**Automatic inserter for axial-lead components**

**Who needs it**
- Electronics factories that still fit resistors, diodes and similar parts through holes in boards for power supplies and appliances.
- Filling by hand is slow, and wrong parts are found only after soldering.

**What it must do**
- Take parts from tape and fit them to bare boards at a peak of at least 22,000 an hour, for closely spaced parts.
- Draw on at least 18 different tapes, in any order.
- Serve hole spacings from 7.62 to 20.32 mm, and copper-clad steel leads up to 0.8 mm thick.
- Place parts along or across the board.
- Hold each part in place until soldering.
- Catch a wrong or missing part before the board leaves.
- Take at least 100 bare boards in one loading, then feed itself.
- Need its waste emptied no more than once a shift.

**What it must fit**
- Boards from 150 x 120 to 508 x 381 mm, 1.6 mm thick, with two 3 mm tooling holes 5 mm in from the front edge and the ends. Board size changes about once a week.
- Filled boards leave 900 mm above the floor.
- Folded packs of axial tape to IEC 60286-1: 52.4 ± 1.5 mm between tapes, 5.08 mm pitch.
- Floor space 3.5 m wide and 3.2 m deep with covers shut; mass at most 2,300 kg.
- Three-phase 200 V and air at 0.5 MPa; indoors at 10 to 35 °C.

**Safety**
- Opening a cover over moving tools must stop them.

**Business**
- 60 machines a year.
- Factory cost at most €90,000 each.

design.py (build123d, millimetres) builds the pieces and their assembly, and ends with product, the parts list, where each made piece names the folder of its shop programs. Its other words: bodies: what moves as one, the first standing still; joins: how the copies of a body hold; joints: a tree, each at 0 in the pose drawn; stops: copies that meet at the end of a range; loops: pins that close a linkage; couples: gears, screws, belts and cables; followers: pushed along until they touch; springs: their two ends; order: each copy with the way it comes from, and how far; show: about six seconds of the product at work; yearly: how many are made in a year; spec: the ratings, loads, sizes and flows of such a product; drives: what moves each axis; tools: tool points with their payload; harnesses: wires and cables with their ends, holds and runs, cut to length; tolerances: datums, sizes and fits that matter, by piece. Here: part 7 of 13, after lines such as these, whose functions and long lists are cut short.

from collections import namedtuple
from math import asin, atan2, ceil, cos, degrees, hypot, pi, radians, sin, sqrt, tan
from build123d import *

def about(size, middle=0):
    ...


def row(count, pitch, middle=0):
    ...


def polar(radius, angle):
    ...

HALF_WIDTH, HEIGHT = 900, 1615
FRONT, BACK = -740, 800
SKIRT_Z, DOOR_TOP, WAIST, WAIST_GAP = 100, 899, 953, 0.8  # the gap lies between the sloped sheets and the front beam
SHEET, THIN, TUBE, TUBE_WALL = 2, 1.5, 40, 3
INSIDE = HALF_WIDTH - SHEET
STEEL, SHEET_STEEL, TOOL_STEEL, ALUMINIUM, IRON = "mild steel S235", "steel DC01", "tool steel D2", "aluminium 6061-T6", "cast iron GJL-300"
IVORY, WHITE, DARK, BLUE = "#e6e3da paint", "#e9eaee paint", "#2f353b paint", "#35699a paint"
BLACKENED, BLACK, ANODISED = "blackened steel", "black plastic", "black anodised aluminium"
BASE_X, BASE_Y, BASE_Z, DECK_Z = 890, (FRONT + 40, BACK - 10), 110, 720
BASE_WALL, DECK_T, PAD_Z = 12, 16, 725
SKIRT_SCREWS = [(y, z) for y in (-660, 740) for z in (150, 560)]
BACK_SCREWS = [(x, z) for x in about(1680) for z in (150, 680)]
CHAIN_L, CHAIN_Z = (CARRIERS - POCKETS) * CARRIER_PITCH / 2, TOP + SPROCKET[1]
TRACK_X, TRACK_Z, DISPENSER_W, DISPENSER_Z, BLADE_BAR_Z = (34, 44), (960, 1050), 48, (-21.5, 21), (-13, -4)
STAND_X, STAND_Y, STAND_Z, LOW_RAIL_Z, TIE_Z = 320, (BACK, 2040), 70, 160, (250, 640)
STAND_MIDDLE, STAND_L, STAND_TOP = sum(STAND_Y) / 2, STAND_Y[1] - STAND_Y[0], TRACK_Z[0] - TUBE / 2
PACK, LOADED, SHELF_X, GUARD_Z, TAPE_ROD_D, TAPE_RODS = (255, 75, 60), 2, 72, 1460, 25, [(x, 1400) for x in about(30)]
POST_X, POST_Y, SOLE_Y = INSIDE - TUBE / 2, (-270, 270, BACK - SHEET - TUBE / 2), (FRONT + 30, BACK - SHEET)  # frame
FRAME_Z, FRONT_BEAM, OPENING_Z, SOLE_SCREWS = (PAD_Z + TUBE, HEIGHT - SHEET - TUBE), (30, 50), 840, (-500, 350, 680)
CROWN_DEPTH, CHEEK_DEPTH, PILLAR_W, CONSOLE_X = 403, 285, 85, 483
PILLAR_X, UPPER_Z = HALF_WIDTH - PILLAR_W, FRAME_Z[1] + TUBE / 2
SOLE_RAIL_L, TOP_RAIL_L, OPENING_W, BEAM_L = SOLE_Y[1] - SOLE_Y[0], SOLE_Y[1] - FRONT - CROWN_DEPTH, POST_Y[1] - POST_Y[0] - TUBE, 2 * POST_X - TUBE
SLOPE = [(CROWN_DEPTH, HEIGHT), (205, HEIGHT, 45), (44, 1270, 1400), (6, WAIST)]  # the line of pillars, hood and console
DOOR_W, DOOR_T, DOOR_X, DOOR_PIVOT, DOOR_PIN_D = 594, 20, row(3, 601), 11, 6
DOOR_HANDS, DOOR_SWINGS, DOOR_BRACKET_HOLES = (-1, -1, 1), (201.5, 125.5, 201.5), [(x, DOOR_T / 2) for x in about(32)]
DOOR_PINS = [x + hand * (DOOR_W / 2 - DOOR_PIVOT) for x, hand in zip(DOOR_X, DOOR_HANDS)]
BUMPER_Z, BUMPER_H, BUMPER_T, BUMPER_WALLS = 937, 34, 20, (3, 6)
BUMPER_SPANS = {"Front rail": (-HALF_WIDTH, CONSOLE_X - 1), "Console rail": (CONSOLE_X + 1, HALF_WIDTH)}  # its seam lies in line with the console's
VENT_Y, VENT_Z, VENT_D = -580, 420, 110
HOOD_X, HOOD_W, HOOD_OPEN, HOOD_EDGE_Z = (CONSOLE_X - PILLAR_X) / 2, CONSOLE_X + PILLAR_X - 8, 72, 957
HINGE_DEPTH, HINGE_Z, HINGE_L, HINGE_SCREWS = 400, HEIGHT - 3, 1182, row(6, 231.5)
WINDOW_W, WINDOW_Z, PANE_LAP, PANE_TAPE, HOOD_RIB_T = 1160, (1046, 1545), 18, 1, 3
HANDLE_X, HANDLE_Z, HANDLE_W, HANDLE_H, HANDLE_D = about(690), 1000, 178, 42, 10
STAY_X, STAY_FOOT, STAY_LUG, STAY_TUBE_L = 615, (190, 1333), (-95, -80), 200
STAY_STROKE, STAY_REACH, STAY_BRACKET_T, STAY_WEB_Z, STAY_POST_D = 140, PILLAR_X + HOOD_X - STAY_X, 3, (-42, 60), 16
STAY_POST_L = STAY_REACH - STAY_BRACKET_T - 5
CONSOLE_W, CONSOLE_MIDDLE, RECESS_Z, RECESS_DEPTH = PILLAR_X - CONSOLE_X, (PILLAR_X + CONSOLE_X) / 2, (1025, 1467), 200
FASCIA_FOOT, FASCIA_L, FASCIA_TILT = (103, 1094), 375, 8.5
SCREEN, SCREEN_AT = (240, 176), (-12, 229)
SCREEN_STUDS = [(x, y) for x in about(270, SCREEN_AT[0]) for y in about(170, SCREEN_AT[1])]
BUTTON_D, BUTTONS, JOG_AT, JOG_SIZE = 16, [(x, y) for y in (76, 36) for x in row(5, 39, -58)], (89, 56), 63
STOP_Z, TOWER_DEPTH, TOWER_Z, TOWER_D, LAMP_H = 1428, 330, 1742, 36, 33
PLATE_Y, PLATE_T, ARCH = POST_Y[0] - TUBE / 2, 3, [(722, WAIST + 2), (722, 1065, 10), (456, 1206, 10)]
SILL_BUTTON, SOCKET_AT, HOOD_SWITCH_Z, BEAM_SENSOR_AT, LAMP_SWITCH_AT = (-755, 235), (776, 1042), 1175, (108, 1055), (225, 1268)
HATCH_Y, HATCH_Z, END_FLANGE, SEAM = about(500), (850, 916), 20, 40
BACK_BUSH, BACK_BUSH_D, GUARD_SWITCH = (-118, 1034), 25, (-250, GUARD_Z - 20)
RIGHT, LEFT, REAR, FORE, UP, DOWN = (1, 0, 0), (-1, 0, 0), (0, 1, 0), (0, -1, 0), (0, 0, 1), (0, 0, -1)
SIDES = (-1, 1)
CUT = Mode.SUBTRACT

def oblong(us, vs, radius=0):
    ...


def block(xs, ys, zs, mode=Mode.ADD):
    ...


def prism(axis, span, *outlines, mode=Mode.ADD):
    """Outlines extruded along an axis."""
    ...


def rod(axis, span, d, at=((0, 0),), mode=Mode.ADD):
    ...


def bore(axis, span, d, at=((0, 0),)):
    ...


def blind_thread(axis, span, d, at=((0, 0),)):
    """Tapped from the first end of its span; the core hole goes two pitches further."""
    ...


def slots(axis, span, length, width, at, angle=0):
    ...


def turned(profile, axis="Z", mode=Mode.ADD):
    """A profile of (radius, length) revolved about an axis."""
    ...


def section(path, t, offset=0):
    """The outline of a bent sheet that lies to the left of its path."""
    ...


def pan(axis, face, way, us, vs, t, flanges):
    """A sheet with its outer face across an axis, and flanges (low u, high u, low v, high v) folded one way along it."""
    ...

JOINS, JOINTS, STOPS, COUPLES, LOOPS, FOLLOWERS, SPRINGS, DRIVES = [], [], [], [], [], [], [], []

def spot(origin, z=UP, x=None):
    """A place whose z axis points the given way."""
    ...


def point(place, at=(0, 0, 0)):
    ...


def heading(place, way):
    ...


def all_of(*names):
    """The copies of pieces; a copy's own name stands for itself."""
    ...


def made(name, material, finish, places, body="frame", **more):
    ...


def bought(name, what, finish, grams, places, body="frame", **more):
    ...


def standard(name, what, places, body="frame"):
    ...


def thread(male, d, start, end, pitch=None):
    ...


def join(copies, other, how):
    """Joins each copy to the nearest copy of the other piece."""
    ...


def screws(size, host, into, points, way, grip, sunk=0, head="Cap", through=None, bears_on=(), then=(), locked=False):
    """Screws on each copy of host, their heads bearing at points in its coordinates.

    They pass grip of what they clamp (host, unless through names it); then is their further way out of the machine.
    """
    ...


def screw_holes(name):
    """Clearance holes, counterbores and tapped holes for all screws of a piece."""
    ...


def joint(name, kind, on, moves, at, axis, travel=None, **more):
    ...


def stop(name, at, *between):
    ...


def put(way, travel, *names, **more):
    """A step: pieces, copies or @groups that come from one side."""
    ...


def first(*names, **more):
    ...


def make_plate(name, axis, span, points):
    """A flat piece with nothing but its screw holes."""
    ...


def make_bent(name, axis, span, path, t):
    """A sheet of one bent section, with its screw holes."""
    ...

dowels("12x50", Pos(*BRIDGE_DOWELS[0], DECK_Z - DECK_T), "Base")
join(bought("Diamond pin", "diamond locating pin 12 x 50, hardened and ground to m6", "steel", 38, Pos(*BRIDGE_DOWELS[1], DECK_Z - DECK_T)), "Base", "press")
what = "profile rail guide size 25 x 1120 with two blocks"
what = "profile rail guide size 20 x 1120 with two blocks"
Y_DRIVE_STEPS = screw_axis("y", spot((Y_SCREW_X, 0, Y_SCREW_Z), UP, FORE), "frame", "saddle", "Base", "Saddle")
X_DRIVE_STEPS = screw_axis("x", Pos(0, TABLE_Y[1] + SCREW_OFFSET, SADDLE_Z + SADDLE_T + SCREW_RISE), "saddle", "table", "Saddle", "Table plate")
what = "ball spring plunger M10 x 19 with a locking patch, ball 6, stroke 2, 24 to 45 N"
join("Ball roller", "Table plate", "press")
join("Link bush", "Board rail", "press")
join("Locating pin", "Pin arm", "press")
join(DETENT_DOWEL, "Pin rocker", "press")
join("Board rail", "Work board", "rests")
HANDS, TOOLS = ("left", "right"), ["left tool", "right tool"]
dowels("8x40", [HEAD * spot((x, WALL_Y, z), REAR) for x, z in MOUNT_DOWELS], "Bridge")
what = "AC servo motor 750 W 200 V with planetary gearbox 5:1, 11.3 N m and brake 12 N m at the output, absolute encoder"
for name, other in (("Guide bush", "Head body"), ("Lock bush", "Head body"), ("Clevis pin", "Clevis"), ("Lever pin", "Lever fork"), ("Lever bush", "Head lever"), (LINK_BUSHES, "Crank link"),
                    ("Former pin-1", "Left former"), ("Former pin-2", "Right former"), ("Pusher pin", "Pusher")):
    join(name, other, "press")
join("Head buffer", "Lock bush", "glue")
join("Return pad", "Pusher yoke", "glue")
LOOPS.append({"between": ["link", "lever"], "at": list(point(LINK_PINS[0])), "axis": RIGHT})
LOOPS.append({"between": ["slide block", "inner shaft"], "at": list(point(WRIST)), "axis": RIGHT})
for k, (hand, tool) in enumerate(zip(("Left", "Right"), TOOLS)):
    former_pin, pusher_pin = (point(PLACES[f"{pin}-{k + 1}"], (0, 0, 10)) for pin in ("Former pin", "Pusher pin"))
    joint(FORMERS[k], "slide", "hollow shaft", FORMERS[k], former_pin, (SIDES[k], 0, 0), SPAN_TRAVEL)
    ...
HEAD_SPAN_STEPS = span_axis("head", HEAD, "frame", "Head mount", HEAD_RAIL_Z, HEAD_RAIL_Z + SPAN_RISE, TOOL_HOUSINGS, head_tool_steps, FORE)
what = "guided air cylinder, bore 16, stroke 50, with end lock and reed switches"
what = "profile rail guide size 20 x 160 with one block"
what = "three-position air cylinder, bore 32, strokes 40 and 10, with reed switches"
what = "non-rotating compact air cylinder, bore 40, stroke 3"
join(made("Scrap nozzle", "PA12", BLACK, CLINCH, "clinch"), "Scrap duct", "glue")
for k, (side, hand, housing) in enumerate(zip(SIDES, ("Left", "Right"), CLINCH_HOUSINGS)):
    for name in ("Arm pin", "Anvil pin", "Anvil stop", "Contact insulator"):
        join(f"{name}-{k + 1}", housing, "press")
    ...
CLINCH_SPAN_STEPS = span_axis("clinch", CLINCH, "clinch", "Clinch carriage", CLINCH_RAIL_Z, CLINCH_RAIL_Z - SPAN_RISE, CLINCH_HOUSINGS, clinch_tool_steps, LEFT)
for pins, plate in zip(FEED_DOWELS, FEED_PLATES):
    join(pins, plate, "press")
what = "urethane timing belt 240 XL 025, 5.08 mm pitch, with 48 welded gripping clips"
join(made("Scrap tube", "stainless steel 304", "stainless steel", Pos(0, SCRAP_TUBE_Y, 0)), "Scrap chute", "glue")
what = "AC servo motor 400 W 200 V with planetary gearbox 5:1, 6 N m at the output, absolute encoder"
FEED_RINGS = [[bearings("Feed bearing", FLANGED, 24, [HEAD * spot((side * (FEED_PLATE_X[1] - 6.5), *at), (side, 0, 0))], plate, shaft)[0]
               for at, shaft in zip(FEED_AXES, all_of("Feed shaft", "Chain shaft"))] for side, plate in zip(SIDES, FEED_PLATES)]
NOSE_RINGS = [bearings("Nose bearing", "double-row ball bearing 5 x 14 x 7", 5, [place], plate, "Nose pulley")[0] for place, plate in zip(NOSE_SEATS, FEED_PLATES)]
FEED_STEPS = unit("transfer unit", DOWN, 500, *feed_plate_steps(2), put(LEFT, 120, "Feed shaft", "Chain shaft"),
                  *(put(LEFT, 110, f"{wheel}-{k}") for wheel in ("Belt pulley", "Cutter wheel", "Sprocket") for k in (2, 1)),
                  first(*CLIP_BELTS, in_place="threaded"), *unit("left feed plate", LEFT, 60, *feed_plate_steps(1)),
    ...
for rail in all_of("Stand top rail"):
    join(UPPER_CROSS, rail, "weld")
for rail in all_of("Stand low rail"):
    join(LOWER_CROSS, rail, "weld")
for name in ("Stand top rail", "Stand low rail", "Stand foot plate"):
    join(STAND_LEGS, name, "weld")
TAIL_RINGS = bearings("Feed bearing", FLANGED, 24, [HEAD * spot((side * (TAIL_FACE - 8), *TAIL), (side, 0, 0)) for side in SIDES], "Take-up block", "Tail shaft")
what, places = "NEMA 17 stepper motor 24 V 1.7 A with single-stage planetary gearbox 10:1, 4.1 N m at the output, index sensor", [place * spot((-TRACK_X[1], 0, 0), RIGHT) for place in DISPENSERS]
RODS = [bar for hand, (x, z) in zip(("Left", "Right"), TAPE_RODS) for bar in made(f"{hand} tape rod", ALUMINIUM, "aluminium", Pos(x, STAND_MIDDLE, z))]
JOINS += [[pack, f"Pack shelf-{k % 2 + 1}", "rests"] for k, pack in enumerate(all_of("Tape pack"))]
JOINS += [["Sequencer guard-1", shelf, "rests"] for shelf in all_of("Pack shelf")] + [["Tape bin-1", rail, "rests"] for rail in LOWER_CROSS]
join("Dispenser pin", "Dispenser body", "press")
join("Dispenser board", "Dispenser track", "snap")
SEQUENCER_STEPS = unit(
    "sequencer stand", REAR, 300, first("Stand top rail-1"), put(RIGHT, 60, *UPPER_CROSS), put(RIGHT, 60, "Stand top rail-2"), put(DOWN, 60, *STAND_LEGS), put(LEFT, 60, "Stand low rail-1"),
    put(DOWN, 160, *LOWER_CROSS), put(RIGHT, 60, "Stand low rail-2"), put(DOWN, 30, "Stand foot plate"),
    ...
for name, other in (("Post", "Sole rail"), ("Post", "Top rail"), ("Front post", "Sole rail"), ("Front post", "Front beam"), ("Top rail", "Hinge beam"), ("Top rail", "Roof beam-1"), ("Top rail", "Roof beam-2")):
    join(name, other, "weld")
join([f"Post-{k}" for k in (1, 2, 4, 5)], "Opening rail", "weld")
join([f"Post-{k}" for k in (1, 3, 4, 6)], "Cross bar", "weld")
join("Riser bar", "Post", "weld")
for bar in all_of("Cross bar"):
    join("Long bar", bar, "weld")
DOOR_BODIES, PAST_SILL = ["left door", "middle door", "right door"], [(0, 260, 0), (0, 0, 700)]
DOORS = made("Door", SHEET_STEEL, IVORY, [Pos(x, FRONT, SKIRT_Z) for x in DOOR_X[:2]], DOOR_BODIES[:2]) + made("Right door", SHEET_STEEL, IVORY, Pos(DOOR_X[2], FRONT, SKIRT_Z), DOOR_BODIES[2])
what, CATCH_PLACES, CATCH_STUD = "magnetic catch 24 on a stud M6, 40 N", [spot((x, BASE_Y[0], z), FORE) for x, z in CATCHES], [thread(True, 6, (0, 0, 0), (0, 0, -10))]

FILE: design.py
DOOR_CATCHES = bought("Door catch", what, "zinc steel", 65, CATCH_PLACES[0], threads=CATCH_STUD)  # the left bay holds only 24 V
DOOR_CATCHES += bought("Door switch", f"{what}, with a safety reed switch, two channels, 24 V", "zinc steel", 70, CATCH_PLACES[1:], threads=CATCH_STUD)
for name in BUMPER_SPANS:
    made(name, "aluminium 6063-T6", BLUE, Pos(0, FRONT, BUMPER_Z))
made("Table guard", SHEET_STEEL, DARK, Pos(0, BASE_Y[0], PAD_Z))
made("Sill", SHEET_STEEL, IVORY, Pos(HOOD_X, FRONT, 0))
join("Lower door pin", "Door bracket", "press")
join("Upper door pin", "Front beam", "press")
screws("M5x12", "Door bracket", "Base", [(0, BASE_Y[0] - FRONT - 3, z) for z in (22, 48)], REAR, 3)
screws("M5x12", "Table guard", "Base", [(x, 18, THIN) for x in about(1000)], DOWN, THIN)
screws("M4x40", "Front rail", "Front rail", [(x, FRONT_BEAM[0] + SHEET, 0) for x in row(3, 560, HOOD_X)], FORE, FRONT_BEAM[0] + SHEET, through=["Sill", "Front beam"], then=PAST_SILL)
screws("M4x40", "Console rail", "Console rail", [(x, FRONT_BEAM[0], 0) for x in about(200, CONSOLE_X + 200)], FORE, FRONT_BEAM[0], through=["Front beam"], then=PAST_SILL)
for k, (name, copy, x, hand, catch) in enumerate(zip(DOOR_BODIES, DOORS, DOOR_PINS, DOOR_HANDS, DOOR_CATCHES), 1):
    joint(name, "hinge", "frame", name, (x, FRONT + DOOR_T / 2, SKIRT_Z), (0, 0, hand), (0, DOOR_SWINGS[k - 1]), holds_by=[catch, copy])
    stop(name, 0, copy, catch)
    stop(name, DOOR_SWINGS[k - 1], copy, ("Skirt-1", DOORS[0], "Skirt-2")[k - 1])
DOOR_STEPS = [put(FORE, 60, "Door bracket", *DOOR_CATCHES), put(FORE, 60, *DOORS), put(FORE, 60, "Door spacer"), put(DOWN, 20, "Lower door pin"), put(UP, 80, "Upper door pin")]


# ================================================================ Side covers, pillars, roof and back
def slope_at(z):
    """Depth and lean of the cabinet's front at a height."""
    (y2, z2, _), (y1, z1, radius), (y0, z0) = SLOPE[1:]
    low, high = atan2(y1 - y0, z1 - z0), atan2(y2 - y1, z2 - z1)
    run = radius * tan((high - low) / 2)
    centre = y1 - run * sin(low) + radius * cos(low), z1 - run * cos(low) - radius * sin(low)
    lean = min(max(asin((z - centre[1]) / radius), low), high)
    return centre[0] - radius * cos(lean) + (z - centre[1] - radius * sin(lean)) * tan(lean), lean


def on_slope(x, z):
    """A place on the cabinet's front, its z axis pointing out."""
    depth, lean = slope_at(z)
    return spot((x, FRONT + depth, z), (0, -cos(lean), sin(lean)))


SLOPE_FOOT = slope_at(WAIST + WAIST_GAP)[0], WAIST + WAIST_GAP


def make_side_cover():
    return make_plate("Side cover", "X", about(SHEET), [(BACK - FRONT, WAIST), (BACK - FRONT, HEIGHT), *SLOPE[1:]])


def cheek(name):
    return make_plate(name, "X", about(SHEET), [*SLOPE[1:], (CHEEK_DEPTH, WAIST), (CHEEK_DEPTH, FRAME_Z[1], 10), (CROWN_DEPTH - 6, FRAME_Z[1]), (CROWN_DEPTH - 6, HEIGHT)])


def make_left_cheek():
    return cheek("Left cheek")


def make_right_cheek():
    return cheek("Right cheek")


def make_console_cheek():
    return cheek("Console cheek")


def pillar_face(tower):
    drill = Solid.make_cylinder(22.3 / 2, 10, Plane(Pos(0, -FRONT, 0) * on_slope(0, STOP_Z)).offset(-5))  # IEC 60947-5-1, 22 mm
    with BuildPart() as face:
        prism("X", about(PILLAR_W - 2 * SHEET), section([*SLOPE[:-1], SLOPE_FOOT], SHEET))
        add(drill, mode=CUT)
        if tower:
            bore("Z", (HEIGHT - SHEET, HEIGHT), BUTTON_D + 0.2, [(0, TOWER_DEPTH)])
    return face.part


def make_left_pillar():
    return pillar_face(False)


def make_right_pillar():
    return pillar_face(True)


def make_skirt():
    """Lower side panel with the board opening and the bays' vent"""
    depth, top, (near, far) = BACK - FRONT, WAIST - 2, about(OPENING_W, -FRONT)
    with BuildPart() as skirt:
        prism("X", about(SHEET), [(DOOR_T + 6, SKIRT_Z), (depth, SKIRT_Z), (depth, top), (far, top), (far, OPENING_Z, 4), (near, OPENING_Z, 4), (near, top), (0, top), (0, DOOR_TOP + 4), (DOOR_T + 6, DOOR_TOP + 4)])
        slots("X", about(SHEET), 100, 5, [(VENT_Y - FRONT, z) for z in row(10, 11, VENT_Z)])
        screw_holes("Skirt")
    return skirt.part


def make_roof():
    return make_plate("Roof", "Z", (0, THIN), oblong(about(2 * INSIDE - 1), (FRONT + CROWN_DEPTH + 0.5, BACK), 2))


def make_lower_back():
    """Its lower edge is folded under the base"""
    with BuildPart() as panel:
        pan("Y", 0, -1, about(2 * INSIDE - 1), (SKIRT_Z, DECK_Z), SHEET, (0, 0, END_FLANGE, 0))
        screw_holes("Lower back")
    return panel.part


def make_upper_back():
    """The sequencer's chains come in through it"""
    with BuildPart() as panel:
        prism("Y", (-SHEET, 0), oblong(about(2 * INSIDE - 1), (DECK_Z + 2, HEIGHT - SHEET - 0.5), 2))
        prism("Y", (-SHEET, 0), oblong(about(2 * TRACK_X[0]), about(90, CHAIN_Z), 6), mode=CUT)
        bore("Y", (-SHEET, 0), BACK_BUSH_D, [BACK_BUSH])
        bore("Y", (-SHEET, 0), BUTTON_D + 0.2, [GUARD_SWITCH])
        screw_holes("Upper back")
    return panel.part


def make_sound_mat():
    with BuildPart() as mat:
        prism("Y", (-10, 0), oblong(about(BEAM_L - 4), (DECK_Z + 10, FRAME_Z[1] - 2)))
        prism("Y", (-10, 0), oblong(about(2 * TRACK_X[0]), about(90, CHAIN_Z), 6), mode=CUT)
        bore("Y", (-10, 0), 16, TAPE_RODS)
        bore("Y", (-10, 0), 32, [BACK_BUSH, GUARD_SWITCH])
    return mat.part


PANEL_X, PILLARS = about(2 * HALF_WIDTH - SHEET), about(HALF_WIDTH + PILLAR_X)
made("Side cover", SHEET_STEEL, IVORY, [Pos(x, FRONT, 0) for x in PANEL_X])
made("Skirt", SHEET_STEEL, IVORY, [Pos(x, FRONT, 0) for x in PANEL_X])
made("Left pillar", SHEET_STEEL, IVORY, Pos(PILLARS[0], FRONT, 0))
made("Right pillar", SHEET_STEEL, IVORY, Pos(PILLARS[1], FRONT, 0))
for name, x in zip(("Left cheek", "Right cheek", "Console cheek"), (*about(2 * PILLAR_X + SHEET), CONSOLE_X + SHEET / 2)):
    made(name, SHEET_STEEL, IVORY, Pos(x, FRONT, 0))
made("Roof", SHEET_STEEL, IVORY, Pos(0, 0, HEIGHT - SHEET))
made("Lower back", SHEET_STEEL, IVORY, Pos(0, BACK, 0))
made("Upper back", SHEET_STEEL, IVORY, Pos(0, BACK, 0))
made("Sound mat", "foam", "black foam", Pos(0, BACK - SHEET, 0))
join("Sound mat", "Upper back", "glue")
for k, (side, hand) in enumerate(zip(SIDES, ("Left", "Right")), 1):
    JOINS += [[f"{hand} pillar-1", sheet, "weld"] for sheet in (f"Side cover-{k}", f"{hand} cheek-1")]  # TIG, ground flush
    outside, inward = side * SHEET / 2, (-side, 0, 0)
    screws("M4x8", f"Side cover-{k}", "Post", [(outside, y - FRONT, z) for y in POST_Y[::2] for z in (990, 1540)], inward, SHEET, head="Button")
    screws("M4x8", f"Skirt-{k}", "Post", [(outside, POST_Y[2] - FRONT, 890)], inward, SHEET, head="Button")
    screws("M4x8", f"Skirt-{k}", "Front post", [(outside, SOLE_Y[0] + TUBE / 2 - FRONT, 890)], inward, SHEET, head="Button")
    screws("M4x12", f"Skirt-{k}", "Base", [(outside, y - FRONT, z) for y, z in SKIRT_SCREWS], inward, SHEET, head="Button", locked=True)
screws("M4x8", "Roof", "Hinge beam", [(x, FRONT + CROWN_DEPTH + TUBE / 2, THIN) for x in row(3, 780)], DOWN, THIN, head="Button")
screws("M4x8", "Roof", "Roof beam", [(x, POST_Y[2], THIN) for x in row(3, 780)], DOWN, THIN, head="Button")
screws("M4x12", "Lower back", "Base", [(x, 0, z) for x, z in BACK_SCREWS], FORE, SHEET, head="Button", locked=True)
screws("M4x8", "Upper back", "Post", [(x, 0, z) for x in about(2 * POST_X) for z in (830, 1510)], FORE, SHEET, head="Button")
screws("M10x20", "Lower back", "Base", [(x, TUBE_WALL, z) for x in about(2 * STAND_X) for z in TIE_Z], FORE, TUBE_WALL + SHEET, TUBE - TUBE_WALL, through=["Stand front leg", "Lower back"])
for bar in RODS:
    screws("M6x16", bar, bar, [(0, -STAND_L / 2 - SHEET, 0)], REAR, SHEET, through=["Upper back"], then=[(0, -60, 0), (0, 0, 450)], head="Button")


# ================================================================ Console, stop buttons and signal tower
def make_console_crown():
    (y2, z2, _), (y1, z1, _) = SLOPE[1:3]
    depth = y1 + (y2 - y1) * (RECESS_Z[1] - z1) / (z2 - z1)
    return make_bent("Console crown", "X", (SHEET - CONSOLE_W / 2, CONSOLE_W / 2), [*SLOPE[:2], (depth, RECESS_Z[1]), (depth + 30, RECESS_Z[1])], SHEET)


def make_console_apron():
    shelf = RECESS_Z[0]
    with BuildPart() as apron:
        prism("X", (SHEET - CONSOLE_W / 2, CONSOLE_W / 2), section([(RECESS_DEPTH, FASCIA_FOOT[1]), (RECESS_DEPTH, shelf), (slope_at(shelf)[0], shelf), SLOPE_FOOT], SHEET))
        bore("Y", (RECESS_DEPTH, RECESS_DEPTH + SHEET), BUTTON_D + 0.2, [(SOCKET_AT[0] - CONSOLE_MIDDLE, SOCKET_AT[1])])
        bore("Y", (0, 20), 9, [(CONSOLE_W / 2 - 21, 989)])
    return apron.part


def make_console_fascia():
    with BuildPart() as fascia:
        pan("Z", 0, -1, (SHEET - CONSOLE_W / 2, CONSOLE_W / 2), (0, FASCIA_L), SHEET, (20, 20, 90, 0))
        prism("Z", (-SHEET, 0), oblong(about(SCREEN[0], SCREEN_AT[0]), about(SCREEN[1], SCREEN_AT[1]), 1), mode=CUT)
        bore("Z", (-SHEET, 0), BUTTON_D + 0.2, [*BUTTONS, JOG_AT])
        bore("Z", (-SHEET, 0), 3, SCREEN_STUDS)
    return fascia.part


def make_screen():
    with BuildPart() as screen:
        prism("Z", (0, 1), oblong(about(SCREEN[0] - 1), about(SCREEN[1] - 1), 1))
        block(about(282), about(204), (-2, 0))
        block(about(254), about(204), (-28, -2))
        bore("Z", (-2, 0), 3.4, [(x - SCREEN_AT[0], y - SCREEN_AT[1]) for x, y in SCREEN_STUDS])
    return screen.part


def snap_barrel(wall):
    """The body of a 16 mm unit; its sprung sleeve catches behind the panel."""
    r = BUTTON_D / 2
    turned([(0, -28), (r, -28), (r, -wall - 6), (r + 0.6, -wall), (r, -wall), (r, -0.5), (r - 0.9, -0.5), (r - 0.9, -16), (r - 1.8, -16), (r - 1.8, 0), (0, 0)])


def make_button():
    with BuildPart() as button:
        snap_barrel(SHEET)
        turned([(0, 0), (12, 0), (11.5, 5), (9.5, 5), (9.5, 3), (9, 3), (9, 7, 1.5), (0, 7)])
    return button.part


def make_indicator():
    with BuildPart() as lamp:
        snap_barrel(PLATE_T)
        prism("Z", (0, 7), oblong(about(26), about(26), 2))
        block(about(12), about(9, 3), (5, 7), CUT)
    return lamp.part


def make_jog_pad():
    return make_plate("Jog pad", "Z", (0, 3), oblong(about(JOG_SIZE), about(JOG_SIZE), 6))


def make_jog_key():
    """A rocker with four arms."""
    with BuildPart() as key:
        rod("Z", (0, 4), 18)
        for a in range(0, 360, 90):
            prism("Z", (0, 3), [polar(6, a - 20), polar(25, a - 19), polar(25, a + 19), polar(6, a + 20)])
    return key.part


def make_stop_switch():
    with BuildPart() as switch:
        turned([(0, -45), (11, -45), (11, 0), (15, 0), (15, 12), (6.03, 12), (6.03, -6), (0, -6)])
    return switch.part


def make_stop_button():
    with BuildPart() as button:
        turned([(0, -1), (6, -1), (6, 16), (20, 16), (20, 30, 8), (0, 32)])
    return button.part


def make_tower_pole():
    top = TOWER_Z - HEIGHT
    with BuildPart() as pole:
        turned([(0, -20), (BUTTON_D / 2, -20), (BUTTON_D / 2, 0), (14, 0), (14, 6), (10, 8), (10, top - 26), (TOWER_D / 2, top - 16), (TOWER_D / 2, top), (0, top)])
    return pole.part


def make_tower_lamp():
    with BuildPart() as lamp:
        rod("Z", (0, LAMP_H), TOWER_D)
        chamfer(lamp.edges().filter_by(GeomType.CIRCLE), 1)
    return lamp.part


def panel_mounted(name, what, finish, grams, places):
    """16 mm units, each with its ring nut behind the panel; gives their steps."""
    units = bought(name, what, finish, grams, places, threads=[thread(True, BUTTON_D, (0, 0, 0), (0, 0, -20), 1)])
    nuts = bought("Panel nut", "ring nut M16x1", BLACK, 1, [place * Pos(0, 0, -SHEET - 5) for place in places], threads=[thread(False, BUTTON_D, (0, 0, 0), (0, 0, 5), 1)])
    return [put(heading(places[0], UP), 40, *units), put(heading(places[0], DOWN), 30, *nuts)]


def snapped_in(name, what, finish, grams, places, panel):
    """16 mm units that snap into a panel; gives their step."""
    units = bought(name, what, finish, grams, places, material="PA6")
    join(units, panel, "snap")
    return [put(heading(places[0], UP), 40, *units)]


FASCIA = Pos(CONSOLE_MIDDLE, FRONT + FASCIA_FOOT[0], FASCIA_FOOT[1]) * Rot(90 - FASCIA_TILT, 0, 0)
FACING, BEHIND, DARK_BUTTONS = heading(FASCIA, UP), heading(FASCIA, DOWN), (1, 2, 5)
made("Console crown", SHEET_STEEL, IVORY, Pos(CONSOLE_MIDDLE, FRONT, 0))
made("Console apron", SHEET_STEEL, IVORY, Pos(CONSOLE_MIDDLE, FRONT, 0))
made("Console fascia", SHEET_STEEL, IVORY, FASCIA)
JOINS += [[f"Console {piece}-1", sheet, "weld"] for piece in ("crown", "apron", "fascia") for sheet in all_of("Right cheek", "Console cheek")]
bought("Screen", "12.1 inch touch screen, 24 V 12 W", "#77747a plastic", 1300, FASCIA * Pos(*SCREEN_AT, -SHEET))
standard("Screen stud", "STUD M3x10", [FASCIA * spot((x, y, 0), DOWN) for x, y in SCREEN_STUDS])
standard("Screen nut", "ISO4032 M3", [FASCIA * spot((x, y, -SHEET - 2), DOWN) for x, y in SCREEN_STUDS])
what = "four-way jog keypad 63 x 63, 24 V"
bought("Jog pad", what, "#3a342c plastic", 16, FASCIA * Pos(*JOG_AT, 0))
bought("Jog key", what, "#dedad0 plastic", 4, FASCIA * Pos(*JOG_AT, 3))
join("Screen stud", "Console fascia", "press")
join("Jog pad", "Console fascia", "glue")
PALE = ("Pale button", "snap-in push button 16 mm, 24 V", "#bdb9ac plastic", 10)
CONSOLE_STEPS = [put(BEHIND, 40, "Screen"), put(BEHIND, 20, "Screen nut"), put(FACING, 30, "Jog pad", "Jog key")]
CONSOLE_STEPS += snapped_in("Dark button", PALE[1], BLACK, 10, [FASCIA * Pos(*BUTTONS[k], 0) for k in DARK_BUTTONS], "Console fascia")
CONSOLE_STEPS += snapped_in(*PALE, [FASCIA * Pos(*at, 0) for k, at in enumerate(BUTTONS) if k not in DARK_BUTTONS], "Console fascia")
CONSOLE_STEPS += snapped_in("Data socket", "snap-in panel socket 16 mm for the program loader", BLACK, 10, [spot((SOCKET_AT[0], FRONT + RECESS_DEPTH, SOCKET_AT[1]), FORE)], "Console apron")
what = "signal tower, three lamps, 24 V 3 W"
TOWER_STEPS = panel_mounted("Tower pole", what, "#dedad0 plastic", 90, [Pos(PILLARS[1], FRONT + TOWER_DEPTH, HEIGHT)])
for k, (colour, finish) in enumerate((("Green", "#2a9a62 plastic"), ("Amber", "#f0a030 plastic"), ("Red", "#cc2a30 plastic"))):
    TOWER_STEPS[0]["put"] += bought(f"{colour} lamp", what, finish, 30, Pos(PILLARS[1], FRONT + TOWER_DEPTH, TOWER_Z + k * LAMP_H))
what, STOP_PLACES = "emergency stop 22 mm, mushroom 40, two opening contacts, latching", [on_slope(x, STOP_Z) for x in PILLARS]
bought("Stop switch", what, "#6a4a44 plastic", 35, STOP_PLACES, threads=[thread(True, 22, (0, 0, 0), (0, 0, -20), 1)])
bought("Stop button", what, "#b82c34 plastic", 15, STOP_PLACES, [f"{hand} stop" for hand in HANDS])
bought("Stop nut", "ring nut M22x1", BLACK, 2, [place * Pos(0, 0, -SHEET - 6.07) for place in STOP_PLACES], threads=[thread(False, 22, (0, 0, 0), (0, 0, 6), 1)])
for k, (hand, place) in enumerate(zip(HANDS, STOP_PLACES), 1):
    joint(f"{hand} stop", "slide", "frame", f"{hand} stop", point(place), heading(place, DOWN), (0, 4), holds_by=[f"Stop switch-{k}", f"Stop button-{k}"])


# ================================================================ Hood, hinge and stays
def hood_path(top, bottom):
    """A stretch of the cabinet's line about the hinge, down to a height: from a depth on the crown, or from a height."""
    start = [(top, HEIGHT), SLOPE[1]] if top < WAIST else [(slope_at(top)[0], top)]
    return [(y - HINGE_DEPTH, z - HINGE_Z, *radius) for y, z, *radius in (*start, SLOPE[2], (slope_at(bottom)[0], bottom))]


def make_hood():
    """Drawn shut, about its hinge."""
    with BuildPart() as hood:
        prism("X", about(HOOD_W), section(hood_path(HINGE_DEPTH - 4, HOOD_EDGE_Z), SHEET))
        prism("X", about(WINDOW_W), section(hood_path(*WINDOW_Z[::-1]), 2 * SHEET, -1), mode=CUT)
        screw_holes("Hood")
    return hood.part


def make_hood_pane():
    return make_plate("Hood pane", "X", about(WINDOW_W + 2 * PANE_LAP), section(hood_path(WINDOW_Z[1] + PANE_LAP, WINDOW_Z[0] - PANE_LAP), 4, SHEET + PANE_TAPE))

def make_pane_tape():
    """Lets the pane grow against the steel."""
    with BuildPart() as tape:
        prism("X", about(WINDOW_W + 2 * PANE_LAP), section(hood_path(WINDOW_Z[1] + PANE_LAP, WINDOW_Z[0] - PANE_LAP), PANE_TAPE, SHEET))
        prism("X", about(WINDOW_W), section(hood_path(*WINDOW_Z[::-1]), 2 * SHEET), mode=CUT)
    return tape.part


def make_hood_rib():
    return make_plate("Hood rib", "X", about(HOOD_RIB_T), section(hood_path(HINGE_DEPTH - 15, HANDLE_Z), 12, SHEET))


def make_hood_liner():
    return make_plate("Hood liner", "Z", (-THIN, 0), oblong(about(HINGE_L), (-140, -34), 20))


def make_hood_edging():
    with BuildPart() as edging:
        prism("X", about(HOOD_W), oblong((-3.5, 12), (-5.5, 3.5), 1))
        block(about(HOOD_W), (0, 12), (-SHEET, 0), CUT)
    return edging.part


def make_handle():
    with BuildPart() as handle:
        with BuildLine(Plane.XZ):
            FilletPolyline((-HANDLE_W / 2, 0), (-HANDLE_W / 2, HANDLE_H), (HANDLE_W / 2, HANDLE_H), (HANDLE_W / 2, 0), radius=2 * HANDLE_D)
        with BuildSketch():
            with Locations((-HANDLE_W / 2, 0)):
                Circle(HANDLE_D / 2)
        sweep()
        screw_holes("Handle")
    return handle.part


def hinge_leaf(name, ys, zs, odd):
    """Every other knuckle belongs to this leaf."""
    pitch = HINGE_L / 25
    with BuildPart() as leaf:
        block(about(HINGE_L), ys, zs)
        rod("X", about(HINGE_L), 5.9)
        prism("Z", about(7), *(oblong(about(pitch + 0.2, x), about(7)) for x in row(25, pitch)[odd::2]), mode=CUT)
        rod("X", about(HINGE_L), 3 if odd else 3.06, mode=Mode.ADD if odd else CUT)
        screw_holes(name)
    return leaf.part


def make_fixed_hinge_leaf():
    return hinge_leaf("Fixed hinge leaf", (1.5, 3), (-32, 0), 1)


def make_moving_hinge_leaf():
    return hinge_leaf("Moving hinge leaf", (-32, 0), (-0.5, 1), 0)


def stay_bracket(name, side, outer, strip, pad):
    """Hangs from the hinge beam, and its web is screwed to the cheek beside the stay's foot; x is counted from the stay."""
    t, (low, high), top, foot = STAY_BRACKET_T, STAY_WEB_Z, HINGE_Z - 2 - STAY_FOOT[1], STAY_FOOT[0] - CROWN_DEPTH
    x, fold = side * STAY_REACH, side * (STAY_REACH - 2 * t - 2)
    with BuildPart() as bracket:
        prism("Y", (-t, 0), [(fold, low), (pad, low, 3), (pad, 90, 3), (strip, 90, 3), (strip, top), (outer, top), (outer, high + 4), (fold, high + 4)])
        prism("Z", STAY_WEB_Z, section([(x, foot - 25), (x, 0), (fold, 0)][::side], t))
        bore("X", (x, x - side * t), 8, [(foot, 0)])
        screw_holes(name)
    return bracket.part


def make_left_stay_bracket():
    return stay_bracket("Left stay bracket", -1, -56, -28, 22)


def make_right_stay_bracket():
    return stay_bracket("Right stay bracket", 1, 31, 13, -28)


def make_stay_post():
    """Its spigot places it in the bracket's web."""
    length, r = STAY_POST_L, STAY_POST_D / 2
    with BuildPart() as post:
        turned([(0, -2.5), (3.95, -2.5), (3.95, 0), (r, 0), (r, length), (0, length)])
        blind_thread("Z", (length, length - 10), 6)
    return post.part


def make_stay_lug():
    top = HEIGHT - SHEET - HINGE_Z - STAY_LUG[1]
    with BuildPart() as lug:
        prism("X", about(8), [(-25, top), (25, top), (9, -9, 6), (-9, -9, 6)])
        bore("X", about(8), 6)
    return lug.part


def stay_eye():
    rod("X", about(9.8), 15)
    bore("X", about(9.8), 8.05)


def make_stay_tube():
    with BuildPart() as tube:
        turned([(0, 6), (4, 6), (4, 22), (9, 22, 3), (9, STAY_TUBE_L, 2), (4.03, STAY_TUBE_L), (4.03, 30), (0, 30)])
        stay_eye()
    return tube.part


def make_stay_rod():
    with BuildPart() as piston:
        rod("Z", (-STAY_STROKE - 50, -6), 8)
        stay_eye()
    return piston.part


def make_hood_switch():
    return make_plate("Hood switch", "X", (-30, 0), oblong(about(36), about(76), 8))


def make_hood_magnet():
    return make_plate("Hood magnet", "Z", (-13, 0), oblong(about(20), about(24), 3))


def make_beam_sensor():
    with BuildPart() as sensor:
        prism("X", (0, 8), oblong(about(30), about(48), 14))
        bore("X", (6, 8), 14)
        screw_holes("Beam sensor")
    return sensor.part


def make_lamp_switch():
    with BuildPart() as switch:
        prism("X", (0, 30), oblong(about(44), about(34), 3))
        prism("Y", about(8), [(14, -17), (24, -17), (16, -55), (8, -55)])
        screw_holes("Lamp switch")
    return switch.part


SHUT = Pos(HOOD_X, FRONT + HINGE_DEPTH, HINGE_Z)
HOOD, UNDER_HOOD = SHUT * Rot(-HOOD_OPEN, 0, 0), HEIGHT - SHEET - HINGE_Z
RAISED = HOOD * SHUT.inverse()
made("Hood", SHEET_STEEL, IVORY, HOOD, "hood")
made("Hood pane", "PC", "clear", HOOD, "hood")
bought("Pane tape", "double-sided acrylic foam tape 18 x 1", "grey foam", 50, HOOD, "hood", material="foam")
made("Hood rib", STEEL, IVORY, [HOOD * Pos(x, 0, 0) for x in about(HOOD_W - HOOD_RIB_T)], "hood")
made("Hood liner", SHEET_STEEL, IVORY, HOOD * Pos(0, 0, UNDER_HOOD), "hood")
made("Stay lug", STEEL, IVORY, [HOOD * Pos(x, *STAY_LUG) for x in about(2 * STAY_X + 18)], "hood", threads=[thread(False, 6, (-4, 0, 0), (4, 0, 0))])
made("Handle", "stainless steel 304", "stainless steel", [RAISED * on_slope(HOOD_X + x, HANDLE_Z) for x in HANDLE_X], "hood")
bought("Hood edging", "rubber edge trim for 2 mm sheet, 1290 long", "#4a4038 rubber", 180, RAISED * on_slope(HOOD_X, HOOD_EDGE_Z), "hood", material="rubber EPDM")
what = "continuous hinge 64 x 1.5 x 1182"
bought("Fixed hinge leaf", what, "#eeece6 paint", 540, SHUT)
bought("Moving hinge leaf", what, "#eeece6 paint", 490, HOOD, "hood")
STAY_FEET, STAY_HEADS = [Vector(HOOD_X + x, FRONT + STAY_FOOT[0], STAY_FOOT[1]) for x in about(2 * STAY_X)], [point(HOOD, (x, *STAY_LUG)) for x in about(2 * STAY_X)]
STAY_WAY = STAY_HEADS[0] - STAY_FEET[0]
for hand, foot in zip(("Left", "Right"), STAY_FEET):
    made(f"{hand} stay bracket", STEEL, IVORY, Pos(foot.X, FRONT + CROWN_DEPTH, foot.Z))
made("Stay post", STEEL, IVORY, [spot(foot + (side * (STAY_REACH - STAY_BRACKET_T), 0, 0), (-side, 0, 0)) for side, foot in zip(SIDES, STAY_FEET)], threads=[thread(False, 6, (0, 0, STAY_POST_L), (0, 0, STAY_POST_L - 10))])
what = f"gas spring 8/18, stroke {STAY_STROKE}, 200 N"  # open they lift with 48 N m against the hood's 37; shut, its 32 N m hold it down against their 22
bought("Stay tube", what, "#3a342c paint", 190, [spot(foot, STAY_WAY, RIGHT) for foot in STAY_FEET], [f"{hand} stay" for hand in HANDS])
bought("Stay rod", what, "chrome", 80, [spot(head, STAY_WAY, RIGHT) for head in STAY_HEADS], [f"{hand} stay rod" for hand in HANDS])
STAY_PINS = [spot(end + (side * 5, 0, 0), (-side, 0, 0)) for ends in (STAY_FEET, STAY_HEADS) for side, end in zip(SIDES, ends)]
bought("Stay pin", "shoulder screw 8 x 10, M6", "zinc steel", 10, STAY_PINS, ["frame"] * 2 + ["hood"] * 2, threads=[thread(True, 6, (0, 0, 0), (0, 0, -8))])
bought("Hood switch", "coded magnetic safety switch, two channels, 24 V", "#a8565a plastic", 90, on_slope(CONSOLE_X, HOOD_SWITCH_Z) * Pos(0, 0, -37) * Rot(-90, 0, 0))
bought("Hood magnet", "coded actuator for the safety switch", "#dedad0 plastic", 12, RAISED * on_slope(CONSOLE_X - 20, HOOD_SWITCH_Z) * Pos(0, 0, -SHEET - 0.05), "hood")
bought("Beam sensor", "flat through-beam sensor, 24 V", "#cfcabc plastic", 14, [Pos(x, FRONT + BEAM_SENSOR_AT[0], BEAM_SENSOR_AT[1]) * Rot(0, 0, a) for x, a in ((-PILLAR_X, 0), (CONSOLE_X, 180))])
bought("Lamp switch", "lever switch for the camera's lamp, 24 V", BLACK, 55, Pos(-PILLAR_X, FRONT + LAMP_SWITCH_AT[0], LAMP_SWITCH_AT[1]))
for name, how in (("Hood rib", "weld"), ("Stay lug", "weld"), ("Pane tape", "glue"), ("Hood edging", "glue"), ("Hood magnet", "glue")):
    join(name, "Hood", how)
join("Hood pane", "Pane tape", "glue")
screws("M4x8", "Fixed hinge leaf", "Hinge beam", [(x, 1.5, -16) for x in HINGE_SCREWS], REAR, 1.5, head="Button")
screws("M4x6", "Moving hinge leaf", "Hood", [(x, -20, -0.5) for x in HINGE_SCREWS], UP, 1.5, head="Button")
screws("M4x6", "Hood liner", "Hood", [(x, y, -THIN) for x in HINGE_SCREWS[::5] for y in (-60, -112)], UP, THIN, head="Button")
screws("M5x12", "Handle", "Handle", [(x, 0, -SHEET) for x in about(HANDLE_W)], UP, SHEET, through=["Hood"])
screws("M4x40", "Hood switch", "Console cheek", [(-30, 0, z) for z in about(56)], RIGHT, 30)
screws("M4x40", "Lamp switch", "Left cheek", [(30, y, 0) for y in about(30)], LEFT, 30)
for sensor, sheet in zip(all_of("Beam sensor"), ("Left cheek", "Console cheek")):
    screws("M3x10", sensor, sheet, [(8, 0, z) for z in about(30)], LEFT, 8)
joint("hood", "hinge", "frame", "hood", point(SHUT), RIGHT, (0, HOOD_OPEN), holds_by=["Stay tube-1", "Stay rod-1"])
stop("hood", HOOD_OPEN, "Hood edging-1", "Front beam-1")
for k, (hand, x) in enumerate(zip(HANDS, (-42, 22))):
    bracket = f"{hand.title()} stay bracket"
    join(f"Stay post-{k + 1}", bracket, "weld")
    screws("M4x8", bracket, "Hinge beam", [(x, -STAY_BRACKET_T, UPPER_Z - STAY_FOOT[1])], REAR, STAY_BRACKET_T, head="Button")
    screws("M4x8", bracket, ("Left cheek", "Console cheek")[k], [(SIDES[k] * (STAY_REACH - STAY_BRACKET_T), STAY_FOOT[0] - CROWN_DEPTH - 12, z) for z in about(78, sum(STAY_WEB_Z) / 2)], (SIDES[k], 0, 0), STAY_BRACKET_T, head="Button")
    joint(f"{hand} stay", "hinge", "frame", f"{hand} stay", STAY_FEET[k], RIGHT, (-15, 2))
    joint(f"{hand} stay rod", "slide", f"{hand} stay", f"{hand} stay rod", STAY_HEADS[k], STAY_WAY.normalized(), (-STAY_STROKE, 0))
    LOOPS.append({"between": [f"{hand} stay rod", "hood"], "at": list(STAY_HEADS[k]), "axis": RIGHT})


def pillar_steps(k):
    hand, inward = ("Left", RIGHT) if k == 1 else ("Right", LEFT)
    return [first(f"Side cover-{k}"), put(inward, 30, f"{hand} pillar"), put(inward, 30, f"{hand} cheek")]


def stop_steps(k):
    return [put(heading(STOP_PLACES[0], UP), 60, f"Stop switch-{k}", f"Stop button-{k}"), put(heading(STOP_PLACES[0], DOWN), 50, f"Stop nut-{k}")]
